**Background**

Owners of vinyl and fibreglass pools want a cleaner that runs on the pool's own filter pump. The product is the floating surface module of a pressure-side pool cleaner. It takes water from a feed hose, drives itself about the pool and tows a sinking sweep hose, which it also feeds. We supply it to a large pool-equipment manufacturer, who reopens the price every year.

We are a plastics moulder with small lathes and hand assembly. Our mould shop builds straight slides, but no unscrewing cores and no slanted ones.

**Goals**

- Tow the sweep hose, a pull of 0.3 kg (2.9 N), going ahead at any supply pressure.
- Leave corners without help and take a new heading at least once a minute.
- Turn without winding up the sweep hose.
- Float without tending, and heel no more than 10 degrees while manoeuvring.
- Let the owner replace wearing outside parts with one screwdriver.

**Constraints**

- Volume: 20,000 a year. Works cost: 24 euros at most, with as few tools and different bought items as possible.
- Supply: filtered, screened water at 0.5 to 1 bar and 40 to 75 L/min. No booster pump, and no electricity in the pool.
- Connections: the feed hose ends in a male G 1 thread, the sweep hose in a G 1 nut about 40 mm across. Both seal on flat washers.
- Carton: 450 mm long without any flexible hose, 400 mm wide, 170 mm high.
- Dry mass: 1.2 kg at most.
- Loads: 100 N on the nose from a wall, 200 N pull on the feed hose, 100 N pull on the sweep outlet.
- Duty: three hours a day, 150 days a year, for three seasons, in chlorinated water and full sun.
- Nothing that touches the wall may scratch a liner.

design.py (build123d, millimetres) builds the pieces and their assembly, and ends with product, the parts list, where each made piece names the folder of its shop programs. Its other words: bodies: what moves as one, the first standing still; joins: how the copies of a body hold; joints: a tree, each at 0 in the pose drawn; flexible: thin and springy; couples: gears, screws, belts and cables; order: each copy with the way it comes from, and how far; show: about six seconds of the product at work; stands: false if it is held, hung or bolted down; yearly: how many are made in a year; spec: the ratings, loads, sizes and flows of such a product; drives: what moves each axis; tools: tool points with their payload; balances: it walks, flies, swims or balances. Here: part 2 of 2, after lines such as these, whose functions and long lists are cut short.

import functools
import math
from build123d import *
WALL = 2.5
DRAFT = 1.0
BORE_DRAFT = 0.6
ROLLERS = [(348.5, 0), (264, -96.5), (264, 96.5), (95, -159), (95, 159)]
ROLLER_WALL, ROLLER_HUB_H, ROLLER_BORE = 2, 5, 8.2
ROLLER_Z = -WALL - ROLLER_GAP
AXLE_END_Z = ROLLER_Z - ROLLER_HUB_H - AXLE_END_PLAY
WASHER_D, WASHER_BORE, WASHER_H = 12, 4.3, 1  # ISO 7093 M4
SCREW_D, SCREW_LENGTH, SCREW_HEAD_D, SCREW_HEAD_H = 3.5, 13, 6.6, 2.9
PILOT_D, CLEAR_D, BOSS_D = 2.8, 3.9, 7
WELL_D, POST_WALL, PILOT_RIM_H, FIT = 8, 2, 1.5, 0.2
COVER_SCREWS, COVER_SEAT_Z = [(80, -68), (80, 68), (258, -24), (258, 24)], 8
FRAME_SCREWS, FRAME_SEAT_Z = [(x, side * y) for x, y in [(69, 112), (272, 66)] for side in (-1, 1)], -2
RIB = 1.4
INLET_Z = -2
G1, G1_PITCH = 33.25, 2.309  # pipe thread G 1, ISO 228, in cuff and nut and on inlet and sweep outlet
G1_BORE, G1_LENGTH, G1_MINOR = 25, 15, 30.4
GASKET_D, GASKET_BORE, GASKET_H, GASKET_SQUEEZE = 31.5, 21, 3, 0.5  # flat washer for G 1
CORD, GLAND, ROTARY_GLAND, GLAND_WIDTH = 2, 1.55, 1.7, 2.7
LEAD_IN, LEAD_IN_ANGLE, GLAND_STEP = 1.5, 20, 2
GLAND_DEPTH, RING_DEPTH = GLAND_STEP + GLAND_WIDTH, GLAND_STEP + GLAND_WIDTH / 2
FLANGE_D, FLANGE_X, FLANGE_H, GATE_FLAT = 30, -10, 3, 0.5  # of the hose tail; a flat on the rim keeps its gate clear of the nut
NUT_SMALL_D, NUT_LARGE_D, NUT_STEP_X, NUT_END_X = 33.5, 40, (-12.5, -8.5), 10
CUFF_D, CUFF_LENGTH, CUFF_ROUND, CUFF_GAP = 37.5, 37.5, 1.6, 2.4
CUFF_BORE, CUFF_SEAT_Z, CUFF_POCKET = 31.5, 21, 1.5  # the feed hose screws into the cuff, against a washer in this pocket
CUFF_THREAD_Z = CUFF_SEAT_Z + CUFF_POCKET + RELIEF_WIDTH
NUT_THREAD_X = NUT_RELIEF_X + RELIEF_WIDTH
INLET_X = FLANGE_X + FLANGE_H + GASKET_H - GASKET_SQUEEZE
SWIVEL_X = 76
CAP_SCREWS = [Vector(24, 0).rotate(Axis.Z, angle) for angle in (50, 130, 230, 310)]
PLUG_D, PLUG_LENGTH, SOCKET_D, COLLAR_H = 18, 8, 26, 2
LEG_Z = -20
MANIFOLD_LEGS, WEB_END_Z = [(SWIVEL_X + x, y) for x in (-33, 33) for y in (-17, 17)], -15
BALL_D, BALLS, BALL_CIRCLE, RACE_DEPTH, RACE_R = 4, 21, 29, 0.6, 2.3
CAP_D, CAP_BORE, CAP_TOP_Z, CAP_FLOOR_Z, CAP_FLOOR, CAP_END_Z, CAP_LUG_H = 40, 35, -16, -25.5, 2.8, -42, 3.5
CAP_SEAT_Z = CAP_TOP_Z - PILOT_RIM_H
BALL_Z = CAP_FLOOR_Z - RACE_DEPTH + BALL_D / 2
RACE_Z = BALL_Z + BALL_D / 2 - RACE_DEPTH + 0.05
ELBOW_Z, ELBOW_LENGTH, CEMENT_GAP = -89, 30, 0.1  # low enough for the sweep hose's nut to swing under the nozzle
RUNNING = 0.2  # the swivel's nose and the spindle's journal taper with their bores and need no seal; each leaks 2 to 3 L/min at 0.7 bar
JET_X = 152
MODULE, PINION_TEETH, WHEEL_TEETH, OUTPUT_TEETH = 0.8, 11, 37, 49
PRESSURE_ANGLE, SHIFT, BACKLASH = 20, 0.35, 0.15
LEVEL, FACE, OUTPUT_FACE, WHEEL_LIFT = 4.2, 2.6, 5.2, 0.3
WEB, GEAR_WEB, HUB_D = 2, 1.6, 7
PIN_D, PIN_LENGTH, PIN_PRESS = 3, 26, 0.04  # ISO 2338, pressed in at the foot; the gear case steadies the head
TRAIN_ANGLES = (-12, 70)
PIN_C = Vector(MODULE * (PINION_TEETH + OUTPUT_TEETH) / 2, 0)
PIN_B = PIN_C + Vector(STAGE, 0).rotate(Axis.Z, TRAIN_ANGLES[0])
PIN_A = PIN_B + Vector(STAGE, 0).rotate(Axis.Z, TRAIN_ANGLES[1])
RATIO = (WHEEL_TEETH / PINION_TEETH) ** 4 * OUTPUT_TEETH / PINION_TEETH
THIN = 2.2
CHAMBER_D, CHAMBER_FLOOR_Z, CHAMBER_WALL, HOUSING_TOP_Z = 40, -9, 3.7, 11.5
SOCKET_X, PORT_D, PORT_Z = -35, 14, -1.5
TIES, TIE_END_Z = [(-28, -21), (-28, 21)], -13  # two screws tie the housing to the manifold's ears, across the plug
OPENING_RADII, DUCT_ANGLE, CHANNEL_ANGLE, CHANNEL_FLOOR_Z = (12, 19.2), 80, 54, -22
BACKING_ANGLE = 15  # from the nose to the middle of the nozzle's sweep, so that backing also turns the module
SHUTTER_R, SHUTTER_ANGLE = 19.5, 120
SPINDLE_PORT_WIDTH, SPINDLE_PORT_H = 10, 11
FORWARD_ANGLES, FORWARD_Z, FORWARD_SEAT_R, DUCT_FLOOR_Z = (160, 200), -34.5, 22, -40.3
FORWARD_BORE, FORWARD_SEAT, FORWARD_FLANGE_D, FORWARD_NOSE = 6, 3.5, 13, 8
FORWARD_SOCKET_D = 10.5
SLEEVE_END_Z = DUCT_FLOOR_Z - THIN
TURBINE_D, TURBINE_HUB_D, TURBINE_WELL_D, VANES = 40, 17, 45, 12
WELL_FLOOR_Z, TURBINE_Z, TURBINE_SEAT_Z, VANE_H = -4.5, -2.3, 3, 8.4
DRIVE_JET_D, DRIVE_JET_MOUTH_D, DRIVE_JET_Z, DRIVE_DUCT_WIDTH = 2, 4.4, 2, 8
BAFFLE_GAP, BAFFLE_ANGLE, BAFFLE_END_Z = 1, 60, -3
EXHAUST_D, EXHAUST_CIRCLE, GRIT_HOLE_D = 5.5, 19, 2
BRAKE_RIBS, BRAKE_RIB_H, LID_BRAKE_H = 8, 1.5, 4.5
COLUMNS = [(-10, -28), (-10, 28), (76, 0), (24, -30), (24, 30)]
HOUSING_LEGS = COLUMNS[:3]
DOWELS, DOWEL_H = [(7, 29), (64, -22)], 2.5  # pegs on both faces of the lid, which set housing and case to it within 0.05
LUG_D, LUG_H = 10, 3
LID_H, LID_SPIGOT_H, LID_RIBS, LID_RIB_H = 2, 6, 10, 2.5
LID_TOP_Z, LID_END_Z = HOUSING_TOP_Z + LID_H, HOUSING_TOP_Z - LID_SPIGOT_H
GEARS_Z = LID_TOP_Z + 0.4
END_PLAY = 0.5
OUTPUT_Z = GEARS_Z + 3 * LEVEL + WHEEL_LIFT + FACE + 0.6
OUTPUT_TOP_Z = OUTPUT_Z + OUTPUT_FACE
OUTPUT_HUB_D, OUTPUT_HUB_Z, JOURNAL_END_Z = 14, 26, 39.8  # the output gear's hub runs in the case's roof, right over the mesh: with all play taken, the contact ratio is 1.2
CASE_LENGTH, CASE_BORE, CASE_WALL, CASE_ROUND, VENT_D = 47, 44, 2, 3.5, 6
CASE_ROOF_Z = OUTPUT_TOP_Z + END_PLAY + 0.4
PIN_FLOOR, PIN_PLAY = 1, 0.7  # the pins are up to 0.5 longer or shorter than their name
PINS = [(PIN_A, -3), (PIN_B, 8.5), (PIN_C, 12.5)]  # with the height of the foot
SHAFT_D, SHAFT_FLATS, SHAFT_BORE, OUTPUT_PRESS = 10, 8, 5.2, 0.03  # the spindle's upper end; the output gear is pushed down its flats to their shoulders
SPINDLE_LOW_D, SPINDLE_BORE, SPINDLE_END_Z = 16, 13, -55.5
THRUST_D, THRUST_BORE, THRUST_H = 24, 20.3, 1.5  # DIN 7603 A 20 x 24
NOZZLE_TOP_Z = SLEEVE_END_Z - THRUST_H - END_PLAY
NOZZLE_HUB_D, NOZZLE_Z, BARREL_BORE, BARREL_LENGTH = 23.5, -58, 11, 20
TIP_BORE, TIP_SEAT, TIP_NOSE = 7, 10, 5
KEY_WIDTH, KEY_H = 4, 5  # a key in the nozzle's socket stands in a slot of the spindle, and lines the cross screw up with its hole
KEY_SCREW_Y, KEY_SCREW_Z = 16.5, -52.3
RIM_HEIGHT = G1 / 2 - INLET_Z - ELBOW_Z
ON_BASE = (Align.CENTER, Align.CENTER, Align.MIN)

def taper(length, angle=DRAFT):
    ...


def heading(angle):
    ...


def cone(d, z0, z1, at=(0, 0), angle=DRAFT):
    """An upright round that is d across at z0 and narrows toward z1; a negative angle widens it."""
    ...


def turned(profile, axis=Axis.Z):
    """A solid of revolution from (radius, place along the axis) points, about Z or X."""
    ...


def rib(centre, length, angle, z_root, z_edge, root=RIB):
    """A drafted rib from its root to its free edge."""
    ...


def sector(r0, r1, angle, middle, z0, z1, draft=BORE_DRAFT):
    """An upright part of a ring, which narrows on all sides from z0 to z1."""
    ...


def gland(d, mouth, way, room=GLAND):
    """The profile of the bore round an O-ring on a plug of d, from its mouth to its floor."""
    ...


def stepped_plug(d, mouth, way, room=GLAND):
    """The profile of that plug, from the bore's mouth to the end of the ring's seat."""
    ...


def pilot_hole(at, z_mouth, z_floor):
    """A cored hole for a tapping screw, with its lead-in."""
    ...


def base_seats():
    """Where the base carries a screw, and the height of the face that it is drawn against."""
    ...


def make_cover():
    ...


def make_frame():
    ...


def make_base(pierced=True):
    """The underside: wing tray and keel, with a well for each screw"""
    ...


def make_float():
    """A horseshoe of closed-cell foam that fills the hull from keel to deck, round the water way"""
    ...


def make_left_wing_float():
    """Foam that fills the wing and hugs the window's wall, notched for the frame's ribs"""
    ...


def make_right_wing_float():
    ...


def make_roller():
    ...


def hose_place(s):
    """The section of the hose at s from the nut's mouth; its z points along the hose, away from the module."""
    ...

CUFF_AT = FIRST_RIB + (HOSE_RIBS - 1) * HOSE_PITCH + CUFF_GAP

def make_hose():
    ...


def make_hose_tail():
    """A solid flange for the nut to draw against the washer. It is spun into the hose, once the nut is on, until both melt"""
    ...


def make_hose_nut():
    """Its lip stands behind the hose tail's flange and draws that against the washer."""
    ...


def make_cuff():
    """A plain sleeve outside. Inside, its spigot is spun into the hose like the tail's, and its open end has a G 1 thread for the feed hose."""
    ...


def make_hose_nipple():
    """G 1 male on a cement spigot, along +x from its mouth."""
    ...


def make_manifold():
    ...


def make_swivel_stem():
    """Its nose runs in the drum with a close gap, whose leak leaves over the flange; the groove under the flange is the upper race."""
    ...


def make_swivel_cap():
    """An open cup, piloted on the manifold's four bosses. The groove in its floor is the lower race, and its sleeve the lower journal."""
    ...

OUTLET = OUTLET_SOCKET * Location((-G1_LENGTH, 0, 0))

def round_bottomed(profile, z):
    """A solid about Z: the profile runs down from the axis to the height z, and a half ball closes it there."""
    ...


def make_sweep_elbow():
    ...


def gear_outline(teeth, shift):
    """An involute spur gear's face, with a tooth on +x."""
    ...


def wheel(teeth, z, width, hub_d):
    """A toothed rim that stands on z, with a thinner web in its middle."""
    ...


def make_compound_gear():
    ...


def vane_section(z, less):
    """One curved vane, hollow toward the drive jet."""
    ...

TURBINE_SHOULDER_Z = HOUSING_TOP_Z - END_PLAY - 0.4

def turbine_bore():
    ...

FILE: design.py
def make_turbine():
    """Its hollow hub stands on a post in the well, and runs close under the lid's opening."""
    shoulder, top = TURBINE_SHOULDER_Z, GEARS_Z + LEVEL
    hub, lean = TURBINE_HUB_D / 2, taper(shoulder - TURBINE_Z, BORE_DRAFT)
    with BuildPart() as turbine:
        add(turned([(0, TURBINE_SEAT_Z), (HUB_D / 2, TURBINE_SEAT_Z), (HUB_D / 2 + lean, shoulder - WEB), (hub - WEB - lean, shoulder - WEB), (hub - WEB, TURBINE_Z), (hub, TURBINE_Z), (hub - lean, shoulder), (0, shoulder)]))
        vane = Solid.make_loft([vane_section(TURBINE_Z, 0), vane_section(TURBINE_Z + VANE_H, taper(VANE_H))], ruled=True)
        add([vane.rotate(Axis.Z, 360 * k / VANES) for k in range(VANES)])
        extrude(gear_outline(PINION_TEETH, SHIFT).moved(Location((0, 0, shoulder))), amount=top - shoulder, dir=(0, 0, 1))
        add(turbine_bore(), mode=Mode.SUBTRACT)
    return turbine.part


def journal_radius(z):
    """The spindle's journal tapers down to the step that shuts the nozzle's gland."""
    return SPINDLE_LOW_D / 2 + GLAND - FIT / 2 + taper(z - NOZZLE_TOP_Z + GLAND_STEP, BORE_DRAFT)


def shaft_radius(z):
    """The spindle's upper end tapers from its O-ring's seat."""
    return SHAFT_D / 2 - taper(z - LID_END_Z - GLAND_DEPTH, BORE_DRAFT)


def flatted_shaft(top, less=0.0):
    """The spindle's end with its two flats, or, a little smaller, the bore that grips it."""
    with BuildPart() as shaft:
        with BuildSketch(Plane.XY.offset(OUTPUT_HUB_Z)):
            Circle(shaft_radius(OUTPUT_HUB_Z) - less / 2)
            Rectangle(SHAFT_FLATS - less, 2 * SHAFT_D, mode=Mode.INTERSECT)
        extrude(amount=top - OUTPUT_HUB_Z, taper=BORE_DRAFT)
    return shaft.part


def output_bore():
    return flatted_shaft(JOURNAL_END_Z, OUTPUT_PRESS)


def make_output_gear():
    """It sits on the spindle's flats; above the teeth its hub is a journal."""
    hub, lean = OUTPUT_HUB_D / 2, taper(JOURNAL_END_Z - OUTPUT_TOP_Z, BORE_DRAFT)
    with BuildPart() as gear:
        add(wheel(OUTPUT_TEETH, OUTPUT_Z, OUTPUT_FACE, OUTPUT_HUB_D))
        add(turned([(0, OUTPUT_HUB_Z), (hub - lean, OUTPUT_HUB_Z), (hub, OUTPUT_Z), (hub, OUTPUT_TOP_Z), (hub - lean, JOURNAL_END_Z - 0.6), (hub - lean - 0.6, JOURNAL_END_Z), (0, JOURNAL_END_Z)]))
        add(output_bore(), mode=Mode.SUBTRACT)
    return gear.part


# Spindle and nozzle have their port and barrel toward -x. The nozzle's screw stands in a cross hole and keeps it on.
KEY_AXIS = Location((0, KEY_SCREW_Y, KEY_SCREW_Z), (-90, 0, 0))
SPINDLE_SEAT_Z = SPINDLE_END_Z - RUNNING
BARREL_MOUTH = Location((-BARREL_LENGTH, 0, NOZZLE_Z))
BARREL_MOUTH_R = BARREL_BORE / 2 + taper(BARREL_LENGTH, BORE_DRAFT)


def spindle_cores():
    """The bore that leads down to the nozzle, the port into it, and the cross hole."""
    bore, neck = SPINDLE_BORE / 2, SHAFT_D / 2 - 0.5
    inside = turned([(0, SPINDLE_END_Z), (bore, SPINDLE_END_Z), (bore - taper(CHAMBER_FLOOR_Z - SPINDLE_END_Z, BORE_DRAFT), CHAMBER_FLOOR_Z - 0.5), (neck, CHAMBER_FLOOR_Z + 1),
                     (neck - taper(LID_END_Z - CHAMBER_FLOOR_Z), LID_END_Z - 0.5), (0, LID_END_Z - 0.5)])
    with BuildPart() as port:
        with BuildSketch(Plane.YZ.offset(-SPINDLE_LOW_D)):
            with Locations((0, CHANNEL_FLOOR_Z + END_PLAY + SPINDLE_PORT_H / 2)):
                RectangleRounded(SPINDLE_PORT_WIDTH + FIT, SPINDLE_PORT_H + FIT, 1.5)
        extrude(amount=SPINDLE_LOW_D, taper=DRAFT)
    return inside, port.part, cone(SCREW_D + FIT, 0, -KEY_SCREW_Y, angle=0).moved(KEY_AXIS)


def make_jet_spindle():
    """A hollow journal with the nozzle's port, a collar with the shutter, which the pressure holds on the chamber's floor, and a shaft up to the gear."""
    low, floor, collar = SPINDLE_LOW_D / 2 - taper(NOZZLE_TOP_Z - GLAND_DEPTH - SPINDLE_END_Z, BORE_DRAFT), CHAMBER_FLOOR_Z, OPENING_RADII[0]
    neck, end = stepped_plug(SHAFT_D, LID_END_Z, 1, ROTARY_GLAND), shaft_radius(OUTPUT_TOP_Z)
    with BuildPart() as spindle:
        add(turned([(0, SPINDLE_END_Z), (low - 0.5, SPINDLE_END_Z), (low, SPINDLE_END_Z + 0.5), *stepped_plug(SPINDLE_LOW_D, NOZZLE_TOP_Z, -1)[::-1], (journal_radius(floor), floor),
                    (collar, floor), (collar, floor + WALL), (neck[0][0] + taper(LID_END_Z - floor), floor + WALL), *neck, (shaft_radius(OUTPUT_HUB_Z), OUTPUT_HUB_Z), (0, OUTPUT_HUB_Z)]))
        add(flatted_shaft(OUTPUT_TOP_Z))
        add(turned([(end - 0.6, OUTPUT_TOP_Z), (end + 0.4, OUTPUT_TOP_Z), (end + 0.4, OUTPUT_TOP_Z - 1)]), mode=Mode.SUBTRACT)
        add(sector(collar - 1, SHUTTER_R, SHUTTER_ANGLE, -BACKING_ANGLE, floor, floor + WALL, 0))
        add(list(spindle_cores()), mode=Mode.SUBTRACT)
        add(cone(SHAFT_BORE, OUTPUT_TOP_Z, LID_END_Z + GLAND_STEP, angle=BORE_DRAFT), mode=Mode.SUBTRACT)
        # A slot for the nozzle's key, and a notch in front of its barrel
        add(rib((0, -SPINDLE_LOW_D / 2), KEY_WIDTH, 0, SPINDLE_END_Z, SPINDLE_END_Z + KEY_H, SPINDLE_LOW_D / 2), mode=Mode.SUBTRACT)
        add(rib((-SPINDLE_LOW_D / 2, 0), SPINDLE_LOW_D / 2, 0, SPINDLE_END_Z, NOZZLE_Z + BARREL_BORE / 2, 2 * KEY_WIDTH), mode=Mode.SUBTRACT)
    return spindle.part


def nozzle_cores():
    """The socket for the spindle, with its key and the bend under it, and the bore of the barrel."""
    socket, bore = (SPINDLE_LOW_D + FIT) / 2, BARREL_BORE / 2
    well = round_bottomed([(0, NOZZLE_TOP_Z), *gland(SPINDLE_LOW_D, NOZZLE_TOP_Z, -1), (socket, NOZZLE_TOP_Z - GLAND_DEPTH),
                           (socket - taper(NOZZLE_TOP_Z - GLAND_DEPTH - SPINDLE_SEAT_Z, BORE_DRAFT), SPINDLE_SEAT_Z), (bore + 0.6, SPINDLE_SEAT_Z), (bore + 0.5, NOZZLE_Z)], NOZZLE_Z)
    key = rib((0, -socket), KEY_WIDTH - FIT, 0, SPINDLE_SEAT_Z, SPINDLE_SEAT_Z + KEY_H, SPINDLE_LOW_D - SPINDLE_BORE + FIT)
    barrel = turned([(0, 0), (BARREL_MOUTH_R + 0.4, 0), (BARREL_MOUTH_R, 0.4), (bore, BARREL_LENGTH - 1), (0, BARREL_LENGTH - 1)], Axis.X)
    return well.cut(key), barrel.moved(BARREL_MOUTH)


def make_thrust_nozzle():
    hub, socket, barrel = NOZZLE_HUB_D / 2, SPINDLE_LOW_D / 2 + THIN, BARREL_BORE / 2 + THIN
    with BuildPart() as nozzle:
        add(round_bottomed([(0, NOZZLE_TOP_Z), (hub, NOZZLE_TOP_Z), (hub, NOZZLE_TOP_Z - GLAND_DEPTH - 0.5), (socket, NOZZLE_TOP_Z - GLAND_DEPTH - 2), (socket, SPINDLE_SEAT_Z - 1.5), (barrel + 0.5, NOZZLE_Z)], NOZZLE_Z))
        add(turned([(0, 0), (barrel, 0), (barrel, BARREL_LENGTH), (0, BARREL_LENGTH)], Axis.X).moved(BARREL_MOUTH))
        add(cone(BOSS_D, 0, -KEY_SCREW_Y, angle=-DRAFT).moved(KEY_AXIS))
        add(list(nozzle_cores()), mode=Mode.SUBTRACT)
        add(pilot_hole((0, 0), 0, -KEY_SCREW_Y).moved(KEY_AXIS), mode=Mode.SUBTRACT)
    return nozzle.part


def tip_bore(d, nose, inlet, seat):
    """It narrows from its inlet to the jet."""
    return turned([(0, -nose), (d / 2, -nose), (d / 2 + taper(nose / 2), -nose / 2), (inlet / 2, seat), (0, seat)], Axis.X)


def jet_tip_bore():
    return tip_bore(TIP_BORE, TIP_NOSE, BARREL_BORE - 2, TIP_SEAT)


def forward_tip_bore():
    return tip_bore(FORWARD_BORE, FORWARD_NOSE, FORWARD_SOCKET_D - 2, FORWARD_SEAT)


def make_jet_tip():
    """Its spigot runs along +x from the barrel's mouth."""
    spigot = BARREL_MOUTH_R - CEMENT_GAP / 2
    with BuildPart() as tip:
        add(turned([(0, -TIP_NOSE), (TIP_BORE / 2 + 1.5, -TIP_NOSE), (BARREL_BORE / 2 + THIN - taper(1), -1), (BARREL_BORE / 2 + THIN, 0), (spigot, 0),
                    (spigot - taper(TIP_SEAT, BORE_DRAFT), TIP_SEAT), (0, TIP_SEAT)], Axis.X))
        add(jet_tip_bore(), mode=Mode.SUBTRACT)
    return tip.part


def make_forward_tip():
    """Its spigot runs along +x from its seat on the duct."""
    flange, spigot = FORWARD_FLANGE_D / 2, (FORWARD_SOCKET_D - CEMENT_GAP / 2) / 2
    with BuildPart() as tip:
        add(turned([(0, -FORWARD_NOSE), (FORWARD_BORE / 2 + 1.5, -FORWARD_NOSE), (spigot, -WEB), (flange - taper(1), -1), (flange, 0), (spigot, 0),
                    (spigot - taper(FORWARD_SEAT, BORE_DRAFT), FORWARD_SEAT), (0, FORWARD_SEAT)], Axis.X))
        add(forward_tip_bore(), mode=Mode.SUBTRACT)
    return tip.part


FORWARD_SEATS = [Rotation(0, 0, angle + 180) * Location((-FORWARD_SEAT_R, 0, FORWARD_Z)) for angle in FORWARD_ANGLES]


def pin_seat(at, z_mouth, z_floor, play=FIT / 2):
    """A seat for the end of a gear pin or for a peg, with its lead-in."""
    d, way = PIN_D + play, math.copysign(0.4, z_floor - z_mouth)
    return turned([(0, z_mouth), (d / 2 + 0.4, z_mouth), (d / 2, z_mouth + way), (d / 2, z_floor), (0, z_floor)]).moved(Location(tuple(at)[:2]))


def chamber_radius(z):
    """The chamber narrows from the lid's gland to its floor."""
    return (CHAMBER_D + FIT) / 2 - taper(HOUSING_TOP_Z - GLAND_DEPTH - z)


def housing_side_core():
    """The socket for the manifold's plug with its port, and the drive jet, which one core forms through the chamber."""
    socket, wall = (PLUG_D + FIT) / 2, CHAMBER_D / 2
    seat, mouth = SOCKET_X + PLUG_LENGTH + 0.5, PIN_A.X - math.sqrt((TURBINE_WELL_D / 2) ** 2 - PIN_A.Y ** 2)
    plug = turned([(0, SOCKET_X), *gland(PLUG_D, SOCKET_X, 1), (socket + taper(PLUG_LENGTH / 2, BORE_DRAFT), SOCKET_X + GLAND_DEPTH), (socket, seat), (0, seat)], Axis.X)
    port = turned([(0, seat), (PORT_D / 2 + 0.4, seat), (PORT_D / 2, -wall - 2), (PORT_D / 2 - 0.2, -wall * 3 / 4), (0, -wall * 3 / 4)], Axis.X)
    jet = turned([(0, -wall * 3 / 4), (DRIVE_JET_MOUTH_D / 2 + 0.4, -wall * 3 / 4), (DRIVE_JET_MOUTH_D / 2, wall), (DRIVE_JET_D / 2, mouth), (DRIVE_JET_D / 2 - taper(2), mouth + 2), (0, mouth + 2)], Axis.X)
    return plug, port.moved(Location((0, 0, PORT_Z))), jet.moved(Location((0, 0, DRIVE_JET_Z)))


def round_well(r, turn=0.0):
    """Places round the turbine, one for each brake rib, with their angles; the first rib points at gear 1."""
    angles = [TRAIN_ANGLES[1] + 180 + 360 * (k + turn) / BRAKE_RIBS for k in range(BRAKE_RIBS)]
    return [(PIN_A + Vector(r, 0).rotate(Axis.Z, angle), angle) for angle in angles]


def housing_holes():
    """The spindle's bearing, the well's outlets, and the hole at its rim that lets grit out."""
    top, end = (journal_radius(z) + RUNNING / 2 for z in (CHAMBER_FLOOR_Z - 0.4, SLEEVE_END_Z))
    bearing = turned([(0, CHAMBER_FLOOR_Z), (top + 0.4, CHAMBER_FLOOR_Z), (top, CHAMBER_FLOOR_Z - 0.4), (end, SLEEVE_END_Z), (0, SLEEVE_END_Z)])
    outlets = [(EXHAUST_D, at) for at, _ in round_well(EXHAUST_CIRCLE / 2, 0.5)] + [(GRIT_HOLE_D, round_well(TURBINE_D / 2 + 1, 0.5)[4][0])]
    return [bearing, *(cone(d, WELL_FLOOR_Z - THIN, WELL_FLOOR_Z, at, 0) for d, at in outlets)]

def make_water_housing(drilled=True):
    """The valve chamber with the spindle's sleeve, the forward duct and the nozzle's channel under it, and the turbine's well, on a plate with three legs."""
    outer, floor, sleeve = CHAMBER_D / 2 + CHAMBER_WALL, CHAMBER_FLOOR_Z - WALL, journal_radius(SLEEVE_END_Z) + WALL
    (near, far), well, post = OPENING_RADII, TURBINE_WELL_D / 2, HUB_D / 2
    with BuildPart() as housing:
        with BuildSketch():
            Polygon(TIES[0], COLUMNS[0], COLUMNS[3], DOWELS[1], COLUMNS[2], COLUMNS[4], COLUMNS[1], TIES[1], (-CHAMBER_D / 4, 0), align=None)
            offset(amount=LUG_D / 2)
        extrude(amount=-THIN)
        add(turned([(0, HOUSING_TOP_Z), (outer - taper(HOUSING_TOP_Z), HOUSING_TOP_Z), (outer, 0), (outer - taper(floor), floor), (sleeve + taper(floor - SLEEVE_END_Z, BORE_DRAFT), floor),
                    (sleeve, SLEEVE_END_Z), (0, SLEEVE_END_Z)]))
        add(sector(near - WEB, outer - 0.5, DUCT_ANGLE + 20, 180, floor, SLEEVE_END_Z))
        add(sector(near - WEB, far + WALL, CHANNEL_ANGLE + 20, BACKING_ANGLE, floor, CHANNEL_FLOOR_Z - THIN))
        add(turned([(0, SOCKET_X), (SOCKET_D / 2, SOCKET_X), (SOCKET_D / 2, SOCKET_X + PLUG_LENGTH + 0.5), (SOCKET_D / 2 - WALL, SOCKET_X + PLUG_LENGTH + 2), (SOCKET_D / 2 - WALL, 0), (0, 0)], Axis.X))
        add([cone(TURBINE_WELL_D + 2 * WALL, 0, z, PIN_A) for z in (HOUSING_TOP_Z, WELL_FLOOR_Z - THIN)])
        with BuildSketch(Plane.YZ):
            with BuildLine():
                side = DRIVE_DUCT_WIDTH / 2
                Polyline((-side + 0.1, DRIVE_JET_Z), (-side, 0), (side, 0), (side - 0.1, DRIVE_JET_Z))
                ThreePointArc((side - 0.1, DRIVE_JET_Z), (0, DRIVE_JET_Z + side - 0.2), (-side + 0.1, DRIVE_JET_Z))
            make_face()
        extrude(amount=PIN_A.X)
        add([cone(BOSS_D, HOUSING_TOP_Z, 0, at, -BORE_DRAFT) for at in COLUMNS + DOWELS])
        add([cone(BOSS_D, z, -THIN, at, -BORE_DRAFT) for places, z in ((HOUSING_LEGS, LEG_Z), (TIES, TIE_END_Z)) for at in places])
        add(cone(TURBINE_WELL_D, WELL_FLOOR_Z, HOUSING_TOP_Z, PIN_A, -DRAFT), mode=Mode.SUBTRACT)
        add([rib(at, well - post + 2, angle, WELL_FLOOR_Z, WELL_FLOOR_Z + BRAKE_RIB_H) for at, angle in round_well((well + post) / 2)])
        add(cone(HUB_D, WELL_FLOOR_Z, TURBINE_SEAT_Z, PIN_A))
        add(pin_seat(PIN_A, TURBINE_SEAT_Z, PINS[0][1], -PIN_PRESS), mode=Mode.SUBTRACT)
        add(turned([(0, HOUSING_TOP_Z), *gland(CHAMBER_D, HOUSING_TOP_Z, -1), *((chamber_radius(z), z) for z in (HOUSING_TOP_Z - GLAND_DEPTH, CHAMBER_FLOOR_Z)), (0, CHAMBER_FLOOR_Z)]), mode=Mode.SUBTRACT)
        add(sector(near, far, DUCT_ANGLE, 180, CHAMBER_FLOOR_Z, DUCT_FLOOR_Z), mode=Mode.SUBTRACT)
        add(sector(SPINDLE_LOW_D / 2, far, CHANNEL_ANGLE, BACKING_ANGLE, CHAMBER_FLOOR_Z, CHANNEL_FLOOR_Z), mode=Mode.SUBTRACT)
        add(list(housing_side_core()), mode=Mode.SUBTRACT)
        # A flat seat and a socket for each forward tip
        seat_top = FORWARD_Z + FORWARD_FLANGE_D / 2 + FIT
        seat = FORWARD_SEAT_R + WEB / 2 - taper(seat_top - SLEEVE_END_Z, BORE_DRAFT)
        add([rib(heading(angle) * seat, FORWARD_FLANGE_D + WALL, angle + 90, SLEEVE_END_Z, seat_top, WEB) for angle in FORWARD_ANGLES], mode=Mode.SUBTRACT)
        if drilled:
            add([Solid.make_cylinder(FORWARD_SOCKET_D / 2, FORWARD_SEAT + 1, Plane.YZ.offset(-FIT)).moved(place) for place in FORWARD_SEATS], mode=Mode.SUBTRACT)
        add(housing_holes(), mode=Mode.SUBTRACT)
        add([pilot_hole(at, HOUSING_TOP_Z, 0.5) for at in COLUMNS + DOWELS], mode=Mode.SUBTRACT)
        add([pin_seat(at, HOUSING_TOP_Z + FIT, HOUSING_TOP_Z - DOWEL_H - FIT) for at in DOWELS], mode=Mode.SUBTRACT)
        add([pilot_hole(at, LEG_Z, -THIN - 0.5) for at in HOUSING_LEGS] + [pilot_hole(at, 0, TIE_END_Z + 1.5) for at in TIES], mode=Mode.SUBTRACT)
    return housing.part


def lugged_outline(with_well):
    """The gear case's oval with a lug for each screw and peg; the lid also covers the turbine's well."""
    with BuildSketch() as outline:
        with Locations((CASE_LENGTH / 2, 0)):
            SlotCenterToCenter(CASE_LENGTH, CASE_BORE + 2 * CASE_WALL + 1)
        for x, y in COLUMNS + DOWELS:
            root = Vector(min(max(x, 0), CASE_LENGTH), 0)
            SlotCenterPoint((Vector(x, y) + root) / 2, (x, y), LUG_D)
        if with_well:
            with Locations(PIN_A):
                Circle(TURBINE_WELL_D / 2 + WALL)
    return outline.sketch


def lid_bearing():
    """The gland and the bearing of the spindle's shaft."""
    return turned([(0, LID_END_Z), *gland(SHAFT_D, LID_END_Z, 1, ROTARY_GLAND), *((shaft_radius(z) + RUNNING / 2, z) for z in (LID_END_Z + GLAND_DEPTH, LID_TOP_Z + LID_RIB_H)), (0, LID_TOP_Z + LID_RIB_H)])


def lid_holes():
    """The opening for the turbine's pinion, and the screws' holes."""
    return [cone(MODULE * (PINION_TEETH + 4), HOUSING_TOP_Z, LID_TOP_Z, PIN_A, 0), *(cone(CLEAR_D, HOUSING_TOP_Z, LID_TOP_Z, at, 0) for at in COLUMNS)]


def make_mechanism_lid():
    spigot, rim, boss = CHAMBER_D / 2, CASE_BORE / 2 - FIT, SHAFT_D / 2 + ROTARY_GLAND + WEB
    skirt, brake = spigot - WEB, (TURBINE_HUB_D / 2 + 1, TURBINE_WELL_D / 2 - 1)
    baffle = chamber_radius(BAFFLE_END_Z) - BAFFLE_GAP + taper(HOUSING_TOP_Z - BAFFLE_END_Z)
    peg = turned([(0, -DOWEL_H), (PIN_D / 2 - 0.5, -DOWEL_H), (PIN_D / 2, 0.5 - DOWEL_H), (PIN_D / 2, LID_H + DOWEL_H - 0.5), (PIN_D / 2 - 0.5, LID_H + DOWEL_H), (0, LID_H + DOWEL_H)])
    with BuildPart() as lid:
        extrude(lugged_outline(True).moved(Location((0, 0, HOUSING_TOP_Z))), amount=LID_H)
        add([peg.moved(Location((*at, HOUSING_TOP_Z))) for at in DOWELS])
        # Over the chamber: the plug with its O-ring's seat, the shaft's boss, ribs between them, and the baffle before the drive jet
        add(turned([*stepped_plug(CHAMBER_D, HOUSING_TOP_Z, -1), (spigot - 0.5, LID_END_Z), (skirt, LID_END_Z), (skirt - taper(LID_SPIGOT_H), HOUSING_TOP_Z)]))
        add(cone(2 * boss, LID_END_Z, HOUSING_TOP_Z, angle=-DRAFT))
        add([rib(Vector((boss + skirt) / 2, 0).rotate(Axis.Z, angle), skirt - boss + 2, angle, HOUSING_TOP_Z, LID_END_Z + 1.5) for angle in range(180 // LID_RIBS, 360, 360 // LID_RIBS)])
        add(sector(baffle - WEB, baffle, BAFFLE_ANGLE, 0, HOUSING_TOP_Z, BAFFLE_END_Z, DRAFT))
        add([rib(at, brake[1] - brake[0], angle, HOUSING_TOP_Z, HOUSING_TOP_Z - LID_BRAKE_H) for at, angle in round_well(sum(brake) / 2)])
        # A ribbed wheel stiffens the lid from above, and its rim leads the case onto the pegs
        with BuildSketch(Plane.XY.offset(LID_TOP_Z)):
            Circle(rim)
            Circle(rim - RIB, mode=Mode.SUBTRACT)
            with PolarLocations(rim / 2, LID_RIBS):
                Rectangle(rim - RIB, RIB)
            Circle(SHAFT_D / 2 + WEB)
        extrude(amount=LID_RIB_H)
        pads = [(at, top, foot) for (at, foot), top in zip(PINS[1:], (GEARS_Z, GEARS_Z + LEVEL))]
        add([cone(HUB_D - FIT, LID_TOP_Z, top, at) for at, top, _ in pads])
        add(cone(HUB_D - 3 * FIT, HOUSING_TOP_Z, PINS[1][1] - PIN_FLOOR, PIN_B))
        add([pin_seat(*pad, -PIN_PRESS) for pad in pads], mode=Mode.SUBTRACT)
        add([lid_bearing(), *lid_holes()], mode=Mode.SUBTRACT)
    return lid.part


VENTS = [(CASE_LENGTH * k / 3, -CASE_BORE / 4 - 2) for k in range(1, 4)]


def case_holes():
    """The output gear's bearing, the holes for screws and pegs, and the vents, by which the case floods and drains."""
    r, mouth = (OUTPUT_HUB_D + RUNNING) / 2, OUTPUT_TOP_Z + END_PLAY
    bearing = turned([(0, mouth), (r + 0.5, mouth), (r, mouth + 0.5), (r - taper(JOURNAL_END_Z - mouth, BORE_DRAFT), JOURNAL_END_Z), (0, JOURNAL_END_Z)])
    return [bearing, *(cone(CLEAR_D, LID_TOP_Z, LID_TOP_Z + LUG_H, at, 0) for at in COLUMNS), *(pin_seat(at, LID_TOP_Z, LID_TOP_Z + LUG_H) for at in DOWELS),
            *(cone(VENT_D, CASE_ROOF_Z, CASE_ROOF_Z + CASE_WALL, at, 0) for at in VENTS)]


def make_gear_case():
    top, pin_tops = CASE_ROOF_Z + CASE_WALL, [foot + PIN_LENGTH + PIN_PLAY for _, foot in PINS]
    with BuildPart() as room:
        with BuildSketch(Plane.XY.offset(LID_TOP_Z)):
            with Locations((CASE_LENGTH / 2, 0)):
                SlotCenterToCenter(CASE_LENGTH, CASE_BORE)
        extrude(amount=CASE_ROOF_Z - LID_TOP_Z, taper=DRAFT)
        fillet(room.edges().group_by(Axis.Z)[-1], CASE_ROUND - CASE_WALL)
    with BuildPart() as case:
        with BuildSketch(Plane.XY.offset(LID_TOP_Z)):
            with Locations((CASE_LENGTH / 2, 0)):
                SlotCenterToCenter(CASE_LENGTH, CASE_BORE + 2 * CASE_WALL)
        extrude(amount=top - LID_TOP_Z, taper=DRAFT)
        fillet(case.edges().group_by(Axis.Z)[-1], CASE_ROUND)
        extrude(lugged_outline(False).moved(Location((0, 0, LID_TOP_Z))), amount=LUG_H)
        add(room.part, mode=Mode.SUBTRACT)
        # Bosses for the output gear and the three pins, whose ends also hold the gears down
        add([cone(OUTPUT_HUB_D + 2 * THIN, CASE_ROOF_Z, z) for z in (OUTPUT_TOP_Z + END_PLAY, JOURNAL_END_Z)])
        add(cone(HUB_D, top, pin_tops[2] + PIN_FLOOR, PIN_C))
        bosses = [(at, GEARS_Z + levels * LEVEL + END_PLAY, floor) for (at, _), levels, floor in zip(PINS, (1, 4, 5), pin_tops)]
        add([cone(HUB_D - 2 * FIT, mouth, CASE_ROOF_Z, at, -BORE_DRAFT) for at, mouth, _ in bosses])
        add([pin_seat(*boss) for boss in bosses], mode=Mode.SUBTRACT)
        add(cone(PIN_D + FIT, top, pin_tops[0] + 1.5, PIN_A), mode=Mode.SUBTRACT)
        add(case_holes(), mode=Mode.SUBTRACT)
    return case.part


# ---- Bought parts

def make_screw():
    r, head = SCREW_D / 2, SCREW_HEAD_D / 2
    with BuildPart() as screw:
        add(turned([(0, -SCREW_LENGTH), (0.35, -SCREW_LENGTH), (r, 2.8 - SCREW_LENGTH), (r, 0), (head, 0), (head, 1.7), (2.25, SCREW_HEAD_H), (0, SCREW_HEAD_H)]))
        with BuildSketch(Plane.XY.offset(SCREW_HEAD_H)):
            Rectangle(3.6, 0.8)
            Rectangle(0.8, 3.6)
        extrude(amount=-1.5, mode=Mode.SUBTRACT)
    return screw.part


def make_ring(d, bore, height):
    with BuildPart() as ring:
        Cylinder(d / 2, height, align=ON_BASE)
        Cylinder(bore / 2, height, align=ON_BASE, mode=Mode.SUBTRACT)
    return ring.part


def make_pin(d, length):
    with BuildPart() as pin:
        Cylinder(d / 2, length, align=ON_BASE)
        chamfer(pin.edges().filter_by(GeomType.CIRCLE), d / 10)
    return pin.part


def make_o_ring(bore):
    with BuildPart() as ring:
        Torus((bore + CORD) / 2, CORD / 2)
    return ring.part


def make_ball():
    with BuildPart() as ball:
        Sphere(BALL_D / 2)
    return ball.part


def meshed(centre, angle, teeth, pinion_centre):
    """The angle at which a pinion stands in the gaps of a wheel."""
    toward = math.degrees(math.atan2((pinion_centre - centre).Y, (pinion_centre - centre).X))
    return toward + 180 - (180 - (toward - angle) * teeth) / PINION_TEETH


SHELL = Location((0, 0, RIM_HEIGHT))
WATER = SHELL * Location((0, 0, INLET_Z))
SWIVEL = WATER * Location((SWIVEL_X, 0, 0))
CHANGER = WATER * Location((JET_X, 0, 0))
NOZZLE = CHANGER * Rotation(0, 0, BACKING_ANGLE + 180)
CUFF = WATER * hose_place(CUFF_AT).location
GEAR_PINS = [PIN_B, PIN_C, PIN_B, PIN_C]
FROM_BELOW = (180, 0, 0)

if __name__ == "__main__":
    angles = [meshed(Vector(), BACKING_ANGLE + 180, OUTPUT_TEETH, PIN_C)]
    for driven, driver in zip(GEAR_PINS[::-1], GEAR_PINS[-2::-1] + [PIN_A]):
        angles.insert(0, meshed(driven, angles[0], WHEEL_TEETH, driver))
    roller, gear, nipple, screw, ball = make_roller(), make_compound_gear(), make_hose_nipple(), make_screw(), make_ball()
    pin, washer = make_pin(PIN_D, PIN_LENGTH), make_ring(WASHER_D, WASHER_BORE, WASHER_H)
    gasket, forward_tip = make_ring(GASKET_D, GASKET_BORE, GASKET_H), make_forward_tip()
    assembly = Compound(children=[
        SHELL * make_base(),  # Base-1
        SHELL * make_frame(),  # Frame-1
        SHELL * make_cover(),  # Cover-1
        SHELL * make_float(),  # Float-1
        SHELL * make_left_wing_float(),  # Left wing float-1
        SHELL * make_right_wing_float(),  # Right wing float-1
        *[SHELL * Location((x, y, ROLLER_Z)) * roller for x, y in ROLLERS],  # Roller
        *[SHELL * Location((x, y, AXLE_END_Z - WASHER_H)) * washer for x, y in ROLLERS],  # Roller washer
        *[SHELL * Location((x, y, AXLE_END_Z - WASHER_H), FROM_BELOW) * screw for x, y in ROLLERS],  # Roller screw
        *[SHELL * Location((x, y, z - WALL), FROM_BELOW) * screw for (x, y), z in base_seats()],  # Base screw
        WATER * make_manifold(),  # Manifold-1
        WATER * Location((FLANGE_X + FLANGE_H - GASKET_SQUEEZE / 2, 0, 0), (0, 90, 0)) * gasket,  # Hose washer-1
        WATER * make_hose_nut(),  # Hose nut-1
        WATER * make_hose_tail(),  # Hose tail-1
        WATER * make_hose(),  # Hose-1
        CUFF * make_cuff(),  # Cuff-1
        CUFF * Location((0, 0, CUFF_SEAT_Z)) * gasket,  # Hose washer-2
        SWIVEL * make_swivel_stem(),  # Swivel stem-1
        SWIVEL * make_swivel_cap(),  # Swivel cap-1
        *[SWIVEL * Rotation(0, 0, 360 * k / BALLS) * Location((BALL_CIRCLE / 2, 0, BALL_Z)) * ball for k in range(BALLS)],  # Swivel ball
        *[SWIVEL * Location((at.X, at.Y, CAP_SEAT_Z - CAP_LUG_H), FROM_BELOW) * screw for at in CAP_SCREWS],  # Cap screw
        SWIVEL * make_sweep_elbow(),  # Sweep elbow-1
        WATER * Location((INLET_X, 0, 0)) * nipple,  # Hose nipple-1
        SWIVEL * OUTLET * nipple,  # Hose nipple-2
        CHANGER * make_water_housing(),  # Water housing-1
        *[CHANGER * place * forward_tip for place in FORWARD_SEATS],  # Forward tip
        *[CHANGER * Location((x, y, WALL)) * screw for x, y in TIES],  # Tie screw
        CHANGER * Location((SOCKET_X + RING_DEPTH, 0, 0), (0, 90, 0)) * make_o_ring(PLUG_D),  # Plug O-ring-1
        CHANGER * Location((0, 0, HOUSING_TOP_Z - RING_DEPTH)) * make_o_ring(CHAMBER_D),  # Lid O-ring-1
        CHANGER * Location((0, 0, LID_END_Z + RING_DEPTH)) * make_o_ring(SHAFT_D),  # Shaft O-ring-1
        CHANGER * make_mechanism_lid(),  # Mechanism lid-1
        CHANGER * make_gear_case(),  # Gear case-1
        *[CHANGER * Location((x, y, LID_TOP_Z + LUG_H)) * screw for x, y in COLUMNS],  # Case screw
        *[CHANGER * Location((at.X, at.Y, z)) * pin for at, z in PINS],  # Gear pin
        CHANGER * Location(PIN_A, (0, 0, angles[0])) * make_turbine(),  # Turbine-1
        *[CHANGER * Location((at.X, at.Y, GEARS_Z + k * LEVEL), (0, 0, angles[k + 1])) * gear for k, at in enumerate(GEAR_PINS)],  # Compound gear
        NOZZLE * make_output_gear(),  # Output gear-1
        NOZZLE * make_jet_spindle(),  # Jet spindle-1
        NOZZLE * Location((0, 0, NOZZLE_TOP_Z)) * make_ring(THRUST_D, THRUST_BORE, THRUST_H),  # Thrust washer-1
        NOZZLE * Location((0, 0, NOZZLE_TOP_Z - RING_DEPTH)) * make_o_ring(SPINDLE_LOW_D),  # Nozzle O-ring-1
        NOZZLE * make_thrust_nozzle(),  # Thrust nozzle-1
        NOZZLE * BARREL_MOUTH * make_jet_tip(),  # Jet tip-1
        NOZZLE * KEY_AXIS * screw,  # Nozzle screw-1
    ])


def copies(name, count, first=1):
    return [f"{name}-{k}" for k in range(first, first + count)]


def upright(name, moves, place, on="hull"):
    return {"name": name, "type": "hinge", "on": on, "moves": moves, "at": list(place.position), "axis": [0, 0, 1]}


def thread(male, d, pitch, start, end):
    return [{"male": male, "d": d, "pitch": pitch, "from": list(start), "to": list(end)}]


def put(names, way, travel):
    return {"put": [names] if isinstance(names, str) else names, "from": list(way), "travel": travel}


def flow(out, bore, **valve):
    return {"of": "water", "bar": 0.7, "in": list((CUFF * Location((0, 0, CUFF_LENGTH - 2))).position), "out": list(out.position), "bore": bore, **valve}


UP, DOWN, AFT, FORE = (0, 0, 1), (0, 0, -1), (-1, 0, 0), (1, 0, 0)
BACKING, RUNNING_AHEAD = {"jet": 0}, {"jet": -180}
STAINLESS = {"material": "stainless steel 316", "finish": "stainless steel"}
SCREW = {"bought": f"TAPPING {SCREW_D}x{SCREW_LENGTH}", **STAINLESS}
LIGHT_GREY, DARK_GREY, MID_GREY, WHITE, IVORY = "#cdcdcf plastic", "#707072 plastic", "#858586 plastic", "#ecebe8 plastic", "#e6e0cc plastic"

product = {
    "name": "Pressure-side pool cleaner, surface module",
    "yearly": 20000,
    "pieces": {
        "Cover": {"folder": "cover", "material": "ASA", "finish": LIGHT_GREY},
        "Frame": {"folder": "frame", "material": "PP", "finish": DARK_GREY},  # UV-stabilised impact copolymer
        "Base": {"folder": "base", "material": "PP", "finish": DARK_GREY},  # UV-stabilised impact copolymer
        "Float": {"folder": "float", "material": "foam", "finish": "white foam"},
        "Left wing float": {"folder": "left_wing_float", "material": "foam", "finish": "white foam"},
        "Right wing float": {"folder": "right_wing_float", "material": "foam", "finish": "white foam"},
        "Roller": {"folder": "roller", "material": "HDPE", "finish": MID_GREY},  # UV-stabilised, like the polyethylene of hose and cuff
        "Hose nut": {"folder": "hose_nut", "material": "ASA", "finish": WHITE,
                     "threads": thread(False, G1, G1_PITCH, (NUT_END_X, 0, 0), (NUT_THREAD_X, 0, 0))},
        "Hose tail": {"folder": "hose_tail", "material": "LDPE", "finish": MID_GREY},
        "Cuff": {"folder": "cuff", "material": "LDPE", "finish": MID_GREY,  # its thread is turned like the nut's
                 "threads": thread(False, G1, G1_PITCH, (0, 0, CUFF_LENGTH), (0, 0, CUFF_THREAD_Z))},
        "Hose nipple": {"folder": "hose_nipple", "material": "ABS", "finish": IVORY, "threads": thread(True, G1, G1_PITCH, (0, 0, 0), (G1_LENGTH, 0, 0))},
        "Manifold": {"folder": "manifold", "material": "ABS", "finish": IVORY},
        "Swivel stem": {"folder": "swivel_stem", "material": "ABS", "finish": IVORY},
        "Swivel cap": {"folder": "swivel_cap", "material": "acetal (POM)", "finish": WHITE},
        "Sweep elbow": {"folder": "sweep_elbow", "material": "ABS", "finish": IVORY},
        "Water housing": {"folder": "water_housing", "material": "ABS", "finish": IVORY},
        "Mechanism lid": {"folder": "mechanism_lid", "material": "ABS", "finish": IVORY},
        "Gear case": {"folder": "gear_case", "material": "ABS", "finish": IVORY},
        "Turbine": {"folder": "turbine", "material": "acetal (POM)", "finish": WHITE},
        "Compound gear": {"folder": "compound_gear", "material": "acetal (POM)", "finish": WHITE},
        "Output gear": {"folder": "output_gear", "material": "acetal (POM)", "finish": WHITE},
        "Jet spindle": {"folder": "jet_spindle", "material": "acetal (POM)", "finish": WHITE},
        "Thrust nozzle": {"folder": "thrust_nozzle", "material": "ABS", "finish": IVORY},
        "Jet tip": {"folder": "jet_tip", "material": "ABS", "finish": IVORY},
        "Forward tip": {"folder": "forward_tip", "material": "ABS", "finish": IVORY},
        "Hose": {"bought": "corrugated pool hose, 31.5 mm over the ribs, 1 mm wall, with smooth ends", "material": "LDPE", "finish": MID_GREY, "grams": 27, "flexible": True},
        "Hose washer": {"bought": "flat hose washer for G1, 31.5 x 21 x 3, EPDM", "material": "rubber EPDM", "finish": "black rubber", "grams": 1.5},
        "Plug O-ring": {"bought": f"ORING {PLUG_D}x{CORD}", "material": "rubber EPDM"},
        "Lid O-ring": {"bought": f"ORING {CHAMBER_D}x{CORD}", "material": "rubber EPDM"},
        "Shaft O-ring": {"bought": f"ORING {SHAFT_D}x{CORD}", "material": "rubber EPDM"},
        "Nozzle O-ring": {"bought": f"ORING {SPINDLE_LOW_D}x{CORD}", "material": "rubber EPDM"},
        "Swivel ball": {"bought": f"acetal bearing ball, {BALL_D} mm", "material": "acetal (POM)", "finish": WHITE, "grams": 0.05},
        "Thrust washer": {"bought": "PTFE flat ring, size DIN 7603 A 20 x 24 x 1.5", "material": "PTFE", "finish": WHITE, "grams": 0.4},
        "Gear pin": {"bought": f"ISO2338 {PIN_D}x{PIN_LENGTH}", **STAINLESS},
        "Roller washer": {"bought": "large washer ISO 7093 M4, 4.3 x 12 x 1", **STAINLESS, "grams": 0.8},
        "Roller screw": SCREW,
        "Base screw": SCREW,
        "Cap screw": SCREW,
        "Case screw": SCREW,
        "Tie screw": SCREW,
        "Nozzle screw": SCREW,
    },
    "bodies": {
        "hull": ["Base-1"],
        "turbine": ["Turbine-1"],
        **{f"gear {k}": [f"Compound gear-{k}"] for k in range(1, 5)},
        "jet": ["Jet spindle-1", "Output gear-1", "Thrust nozzle-1", "Jet tip-1", "Nozzle screw-1", "Nozzle O-ring-1", "Thrust washer-1"],
        "sweep outlet": ["Swivel stem-1", "Sweep elbow-1", "Hose nipple-2"],
        **{f"roller {k}": [f"Roller-{k}"] for k in range(1, 6)},
    },
    # Swivel, nozzle, rollers and hose come off from outside; the gear case opens once the cover is off
    "joins": [
        # Solvent cement, ABS to ABS
        ["Swivel stem-1", "Sweep elbow-1", "glue"],
        ["Hose nipple-1", "Manifold-1", "glue"],
        ["Hose nipple-2", "Sweep elbow-1", "glue"],
        ["Jet tip-1", "Thrust nozzle-1", "glue"],
        *[[tip, "Water housing-1", "glue"] for tip in copies("Forward tip", len(FORWARD_SEATS))],
        # Spin welds, polyethylene to polyethylene
        ["Hose tail-1", "Hose-1", "weld"],
        ["Cuff-1", "Hose-1", "weld"],
        ["Hose washer-2", "Cuff-1", "press"],
        ["Output gear-1", "Jet spindle-1", "press"],
        ["Gear pin-1", "Water housing-1", "press"],
        ["Gear pin-2", "Mechanism lid-1", "press"],
        ["Gear pin-3", "Mechanism lid-1", "press"],
    ],
    "joints": [
        upright("jet", "jet", CHANGER),
        *[upright(f"gear {k + 1}", f"gear {k + 1}", CHANGER * Location((at.X, at.Y, GEARS_Z + (k + 1) * LEVEL))) for k, at in enumerate(GEAR_PINS)],
        upright("turbine", "turbine", CHANGER * Location((PIN_A.X, PIN_A.Y, DRIVE_JET_Z))),
        upright("sweep swivel", "sweep outlet", SWIVEL * Location((0, 0, RACE_Z))),
        *[upright(f"roller {k + 1}", f"roller {k + 1}", SHELL * Location((x, y, ROLLER_Z - ROLLER_HUB_H / 2))) for k, (x, y) in enumerate(ROLLERS)],
    ],
    "couples": [
        {"follows": "gear 4", "drive": "jet", "ratio": -OUTPUT_TEETH / PINION_TEETH, "between": ["Compound gear-4", "Output gear-1"]},
        *[{"follows": f"gear {k}", "drive": f"gear {k + 1}", "ratio": -WHEEL_TEETH / PINION_TEETH, "between": [f"Compound gear-{k}", f"Compound gear-{k + 1}"]} for k in (3, 2, 1)],
        {"follows": "turbine", "drive": "gear 1", "ratio": -WHEEL_TEETH / PINION_TEETH, "between": ["Turbine-1", "Compound gear-1"]},
    ],
    # The only supply is pump water at 0.5 to 1 bar; there are no cables, boards or sensors, and stopping the pump stops the cleaner.
    # At 0.7 bar the 2 mm drive jet gives the turbine 4.3 mN m at stall; five stages make 570 to 1 and pass on 36% of it, 0.9 N m.
    # Against the water's drag and 0.15 N m of friction at seal and shutter it runs at 800 rpm: a turn takes 43 s, 29 s ahead and 7 s backing.
    # The two 6 mm forward jets pass 32 L/min and push with 4.6 N (3.3 N at 0.5 bar); the 7 mm nozzle backs with 2.9 N (2.1 N at 0.5 bar).
    # The turbine is no controlled drive: it runs one way, as fast as the water lets it
    "drives": [{"joint": "jet", "by": ["Water housing-1", "Turbine-1"], "rated": 0.2, "peak": 0.55, "speed": round(800 * 6 / RATIO, 1)}],
    # The tool is the sweep hose with its head and bag, which are not built here; the payload is their greatest pull in the water
    "tools": [{"on": "Hose nipple-2", "at": list((SWIVEL * OUTLET).position), "payload_kg": 0.3}],
    "balances": True,  # it swims
    "stands": False,  # the water carries it, with jet and outlet hanging under the keel

    "order": [
        {"group": "lid", "steps": [
            {"put": ["Mechanism lid-1"]},
            put(copies("Gear pin", 2, 2), UP, 10),
            put("Lid O-ring-1", DOWN, 15),
        ]},
        # The changer is stacked and screwed from above, on pins that stand fast
        {"group": "changer", "steps": [
            {"put": ["Water housing-1"]},
            *[put(f"Forward tip-{k + 1}", heading(angle), 10) for k, angle in enumerate(FORWARD_ANGLES)],
            put("Gear pin-1", UP, 20),
            put("Jet spindle-1", UP, 70),
            put("Shaft O-ring-1", UP, 30),
            put("Turbine-1", UP, 30),
            put("@lid", UP, 45),
            *[put(f"Compound gear-{k}", UP, 30) for k in (1, 2, 3, 4)],
            put("Output gear-1", UP, 20),
            put("Gear case-1", UP, 30),
            put(copies("Case screw", len(COLUMNS)), UP, 40),
        ]},
        {"group": "feed", "steps": [
            {"put": ["Manifold-1"]},
            put("Hose nipple-1", AFT, 20),
            put("Plug O-ring-1", FORE, 15),
            put("@changer", FORE, 20),
            put(copies("Tie screw", len(TIES)), UP, 30),
        ]},
        {"group": "swivel", "steps": [
            {"put": ["Swivel cap-1"]},
            put(copies("Swivel ball", BALLS), UP, 15),
            put("Swivel stem-1", UP, 45),
            put("Sweep elbow-1", DOWN, 20),
            put("Hose nipple-2", AFT, 20),
        ]},
        {"group": "tail", "steps": [
            {"put": ["Hose-1"]},
            put("Hose nut-1", FORE, 25),
            put("Hose tail-1", FORE, 40),
            put("Hose washer-1", FORE, 20),
            put("Cuff-1", hose_place(CUFF_AT).z_dir, 25),
            put("Hose washer-2", hose_place(CUFF_AT).z_dir, 20),
        ]},
        {"group": "nozzle", "steps": [{"put": ["Thrust nozzle-1"]}, put("Jet tip-1", heading(BACKING_ANGLE), 15)]},
        {"put": ["Base-1"]},
        put("@feed", UP, 100),
        put(copies("Base screw", len(MANIFOLD_LEGS + HOUSING_LEGS), len(COVER_SCREWS + FRAME_SCREWS) + 1), DOWN, 30),
        put(["Float-1", "Left wing float-1", "Right wing float-1"], UP, 80),
        put("Frame-1", UP, 60),
        put("Cover-1", UP, 60),
        put(copies("Base screw", len(COVER_SCREWS + FRAME_SCREWS)), DOWN, 55),
        put(copies("Roller", len(ROLLERS)), DOWN, 30),
        put(copies("Roller washer", len(ROLLERS)), DOWN, 30),
        put(copies("Roller screw", len(ROLLERS)), DOWN, 30),
        put("Thrust washer-1", DOWN, 20),
        put("Nozzle O-ring-1", DOWN, 15),
        put("@nozzle", DOWN, 20),
        put("Nozzle screw-1", heading(BACKING_ANGLE - 90), 25),
        put("@swivel", DOWN, 30),
        put(copies("Cap screw", len(CAP_SCREWS)), DOWN, 30),
        put("@tail", AFT, 25),
    ],
    "show": [
        {"move": {"jet": -120, "sweep swivel": -90, "roller 1": 360, "roller 2": 360}, "seconds": 2, "steady": True},
        {"move": {"jet": -240, "sweep swivel": 100, "roller 3": -360, "roller 5": -360}, "seconds": 2, "steady": True},
        {"move": {"jet": -360, "sweep swivel": 0, "roller 2": 720, "roller 4": 360}, "seconds": 2, "steady": True},
    ],
    "spec": {
        "size": [None, 351, None],
        "grams": 900,
        "mates": [["Hose nipple-2", "G1"], ["Cuff-1", "G1"]],
        "loads": [
            {"in": "Manifold-1", "bar": 1},
            {"in": "Water housing-1", "bar": 1},
            {"joint": "jet", "newton_metres": 1.3},
            {"on": "Roller-1", "newtons": 100, "way": list(AFT)},
            {"on": "Hose nut-1", "newtons": 200, "way": list(AFT)},
            {"on": "Hose nipple-2", "newtons": 100, "way": list(AFT)},
        ],
        "flows": [
            flow(SWIVEL * OUTLET * Location((2, 0, 0)), 18),
            flow(NOZZLE * BARREL_MOUTH * Location((2 - TIP_NOSE, 0, 0)), 6.5, open=BACKING, shut=RUNNING_AHEAD),
            *[flow(CHANGER * place * Location((2 - FORWARD_NOSE, 0, 0)), 5.5, open=RUNNING_AHEAD, shut=BACKING) for place in FORWARD_SEATS],
            flow(CHANGER * Location(round_well(EXHAUST_CIRCLE / 2, 0.5)[0][0]) * Location((0, 0, WELL_FLOOR_Z - THIN / 2)), 1.4),
        ],
    },
}
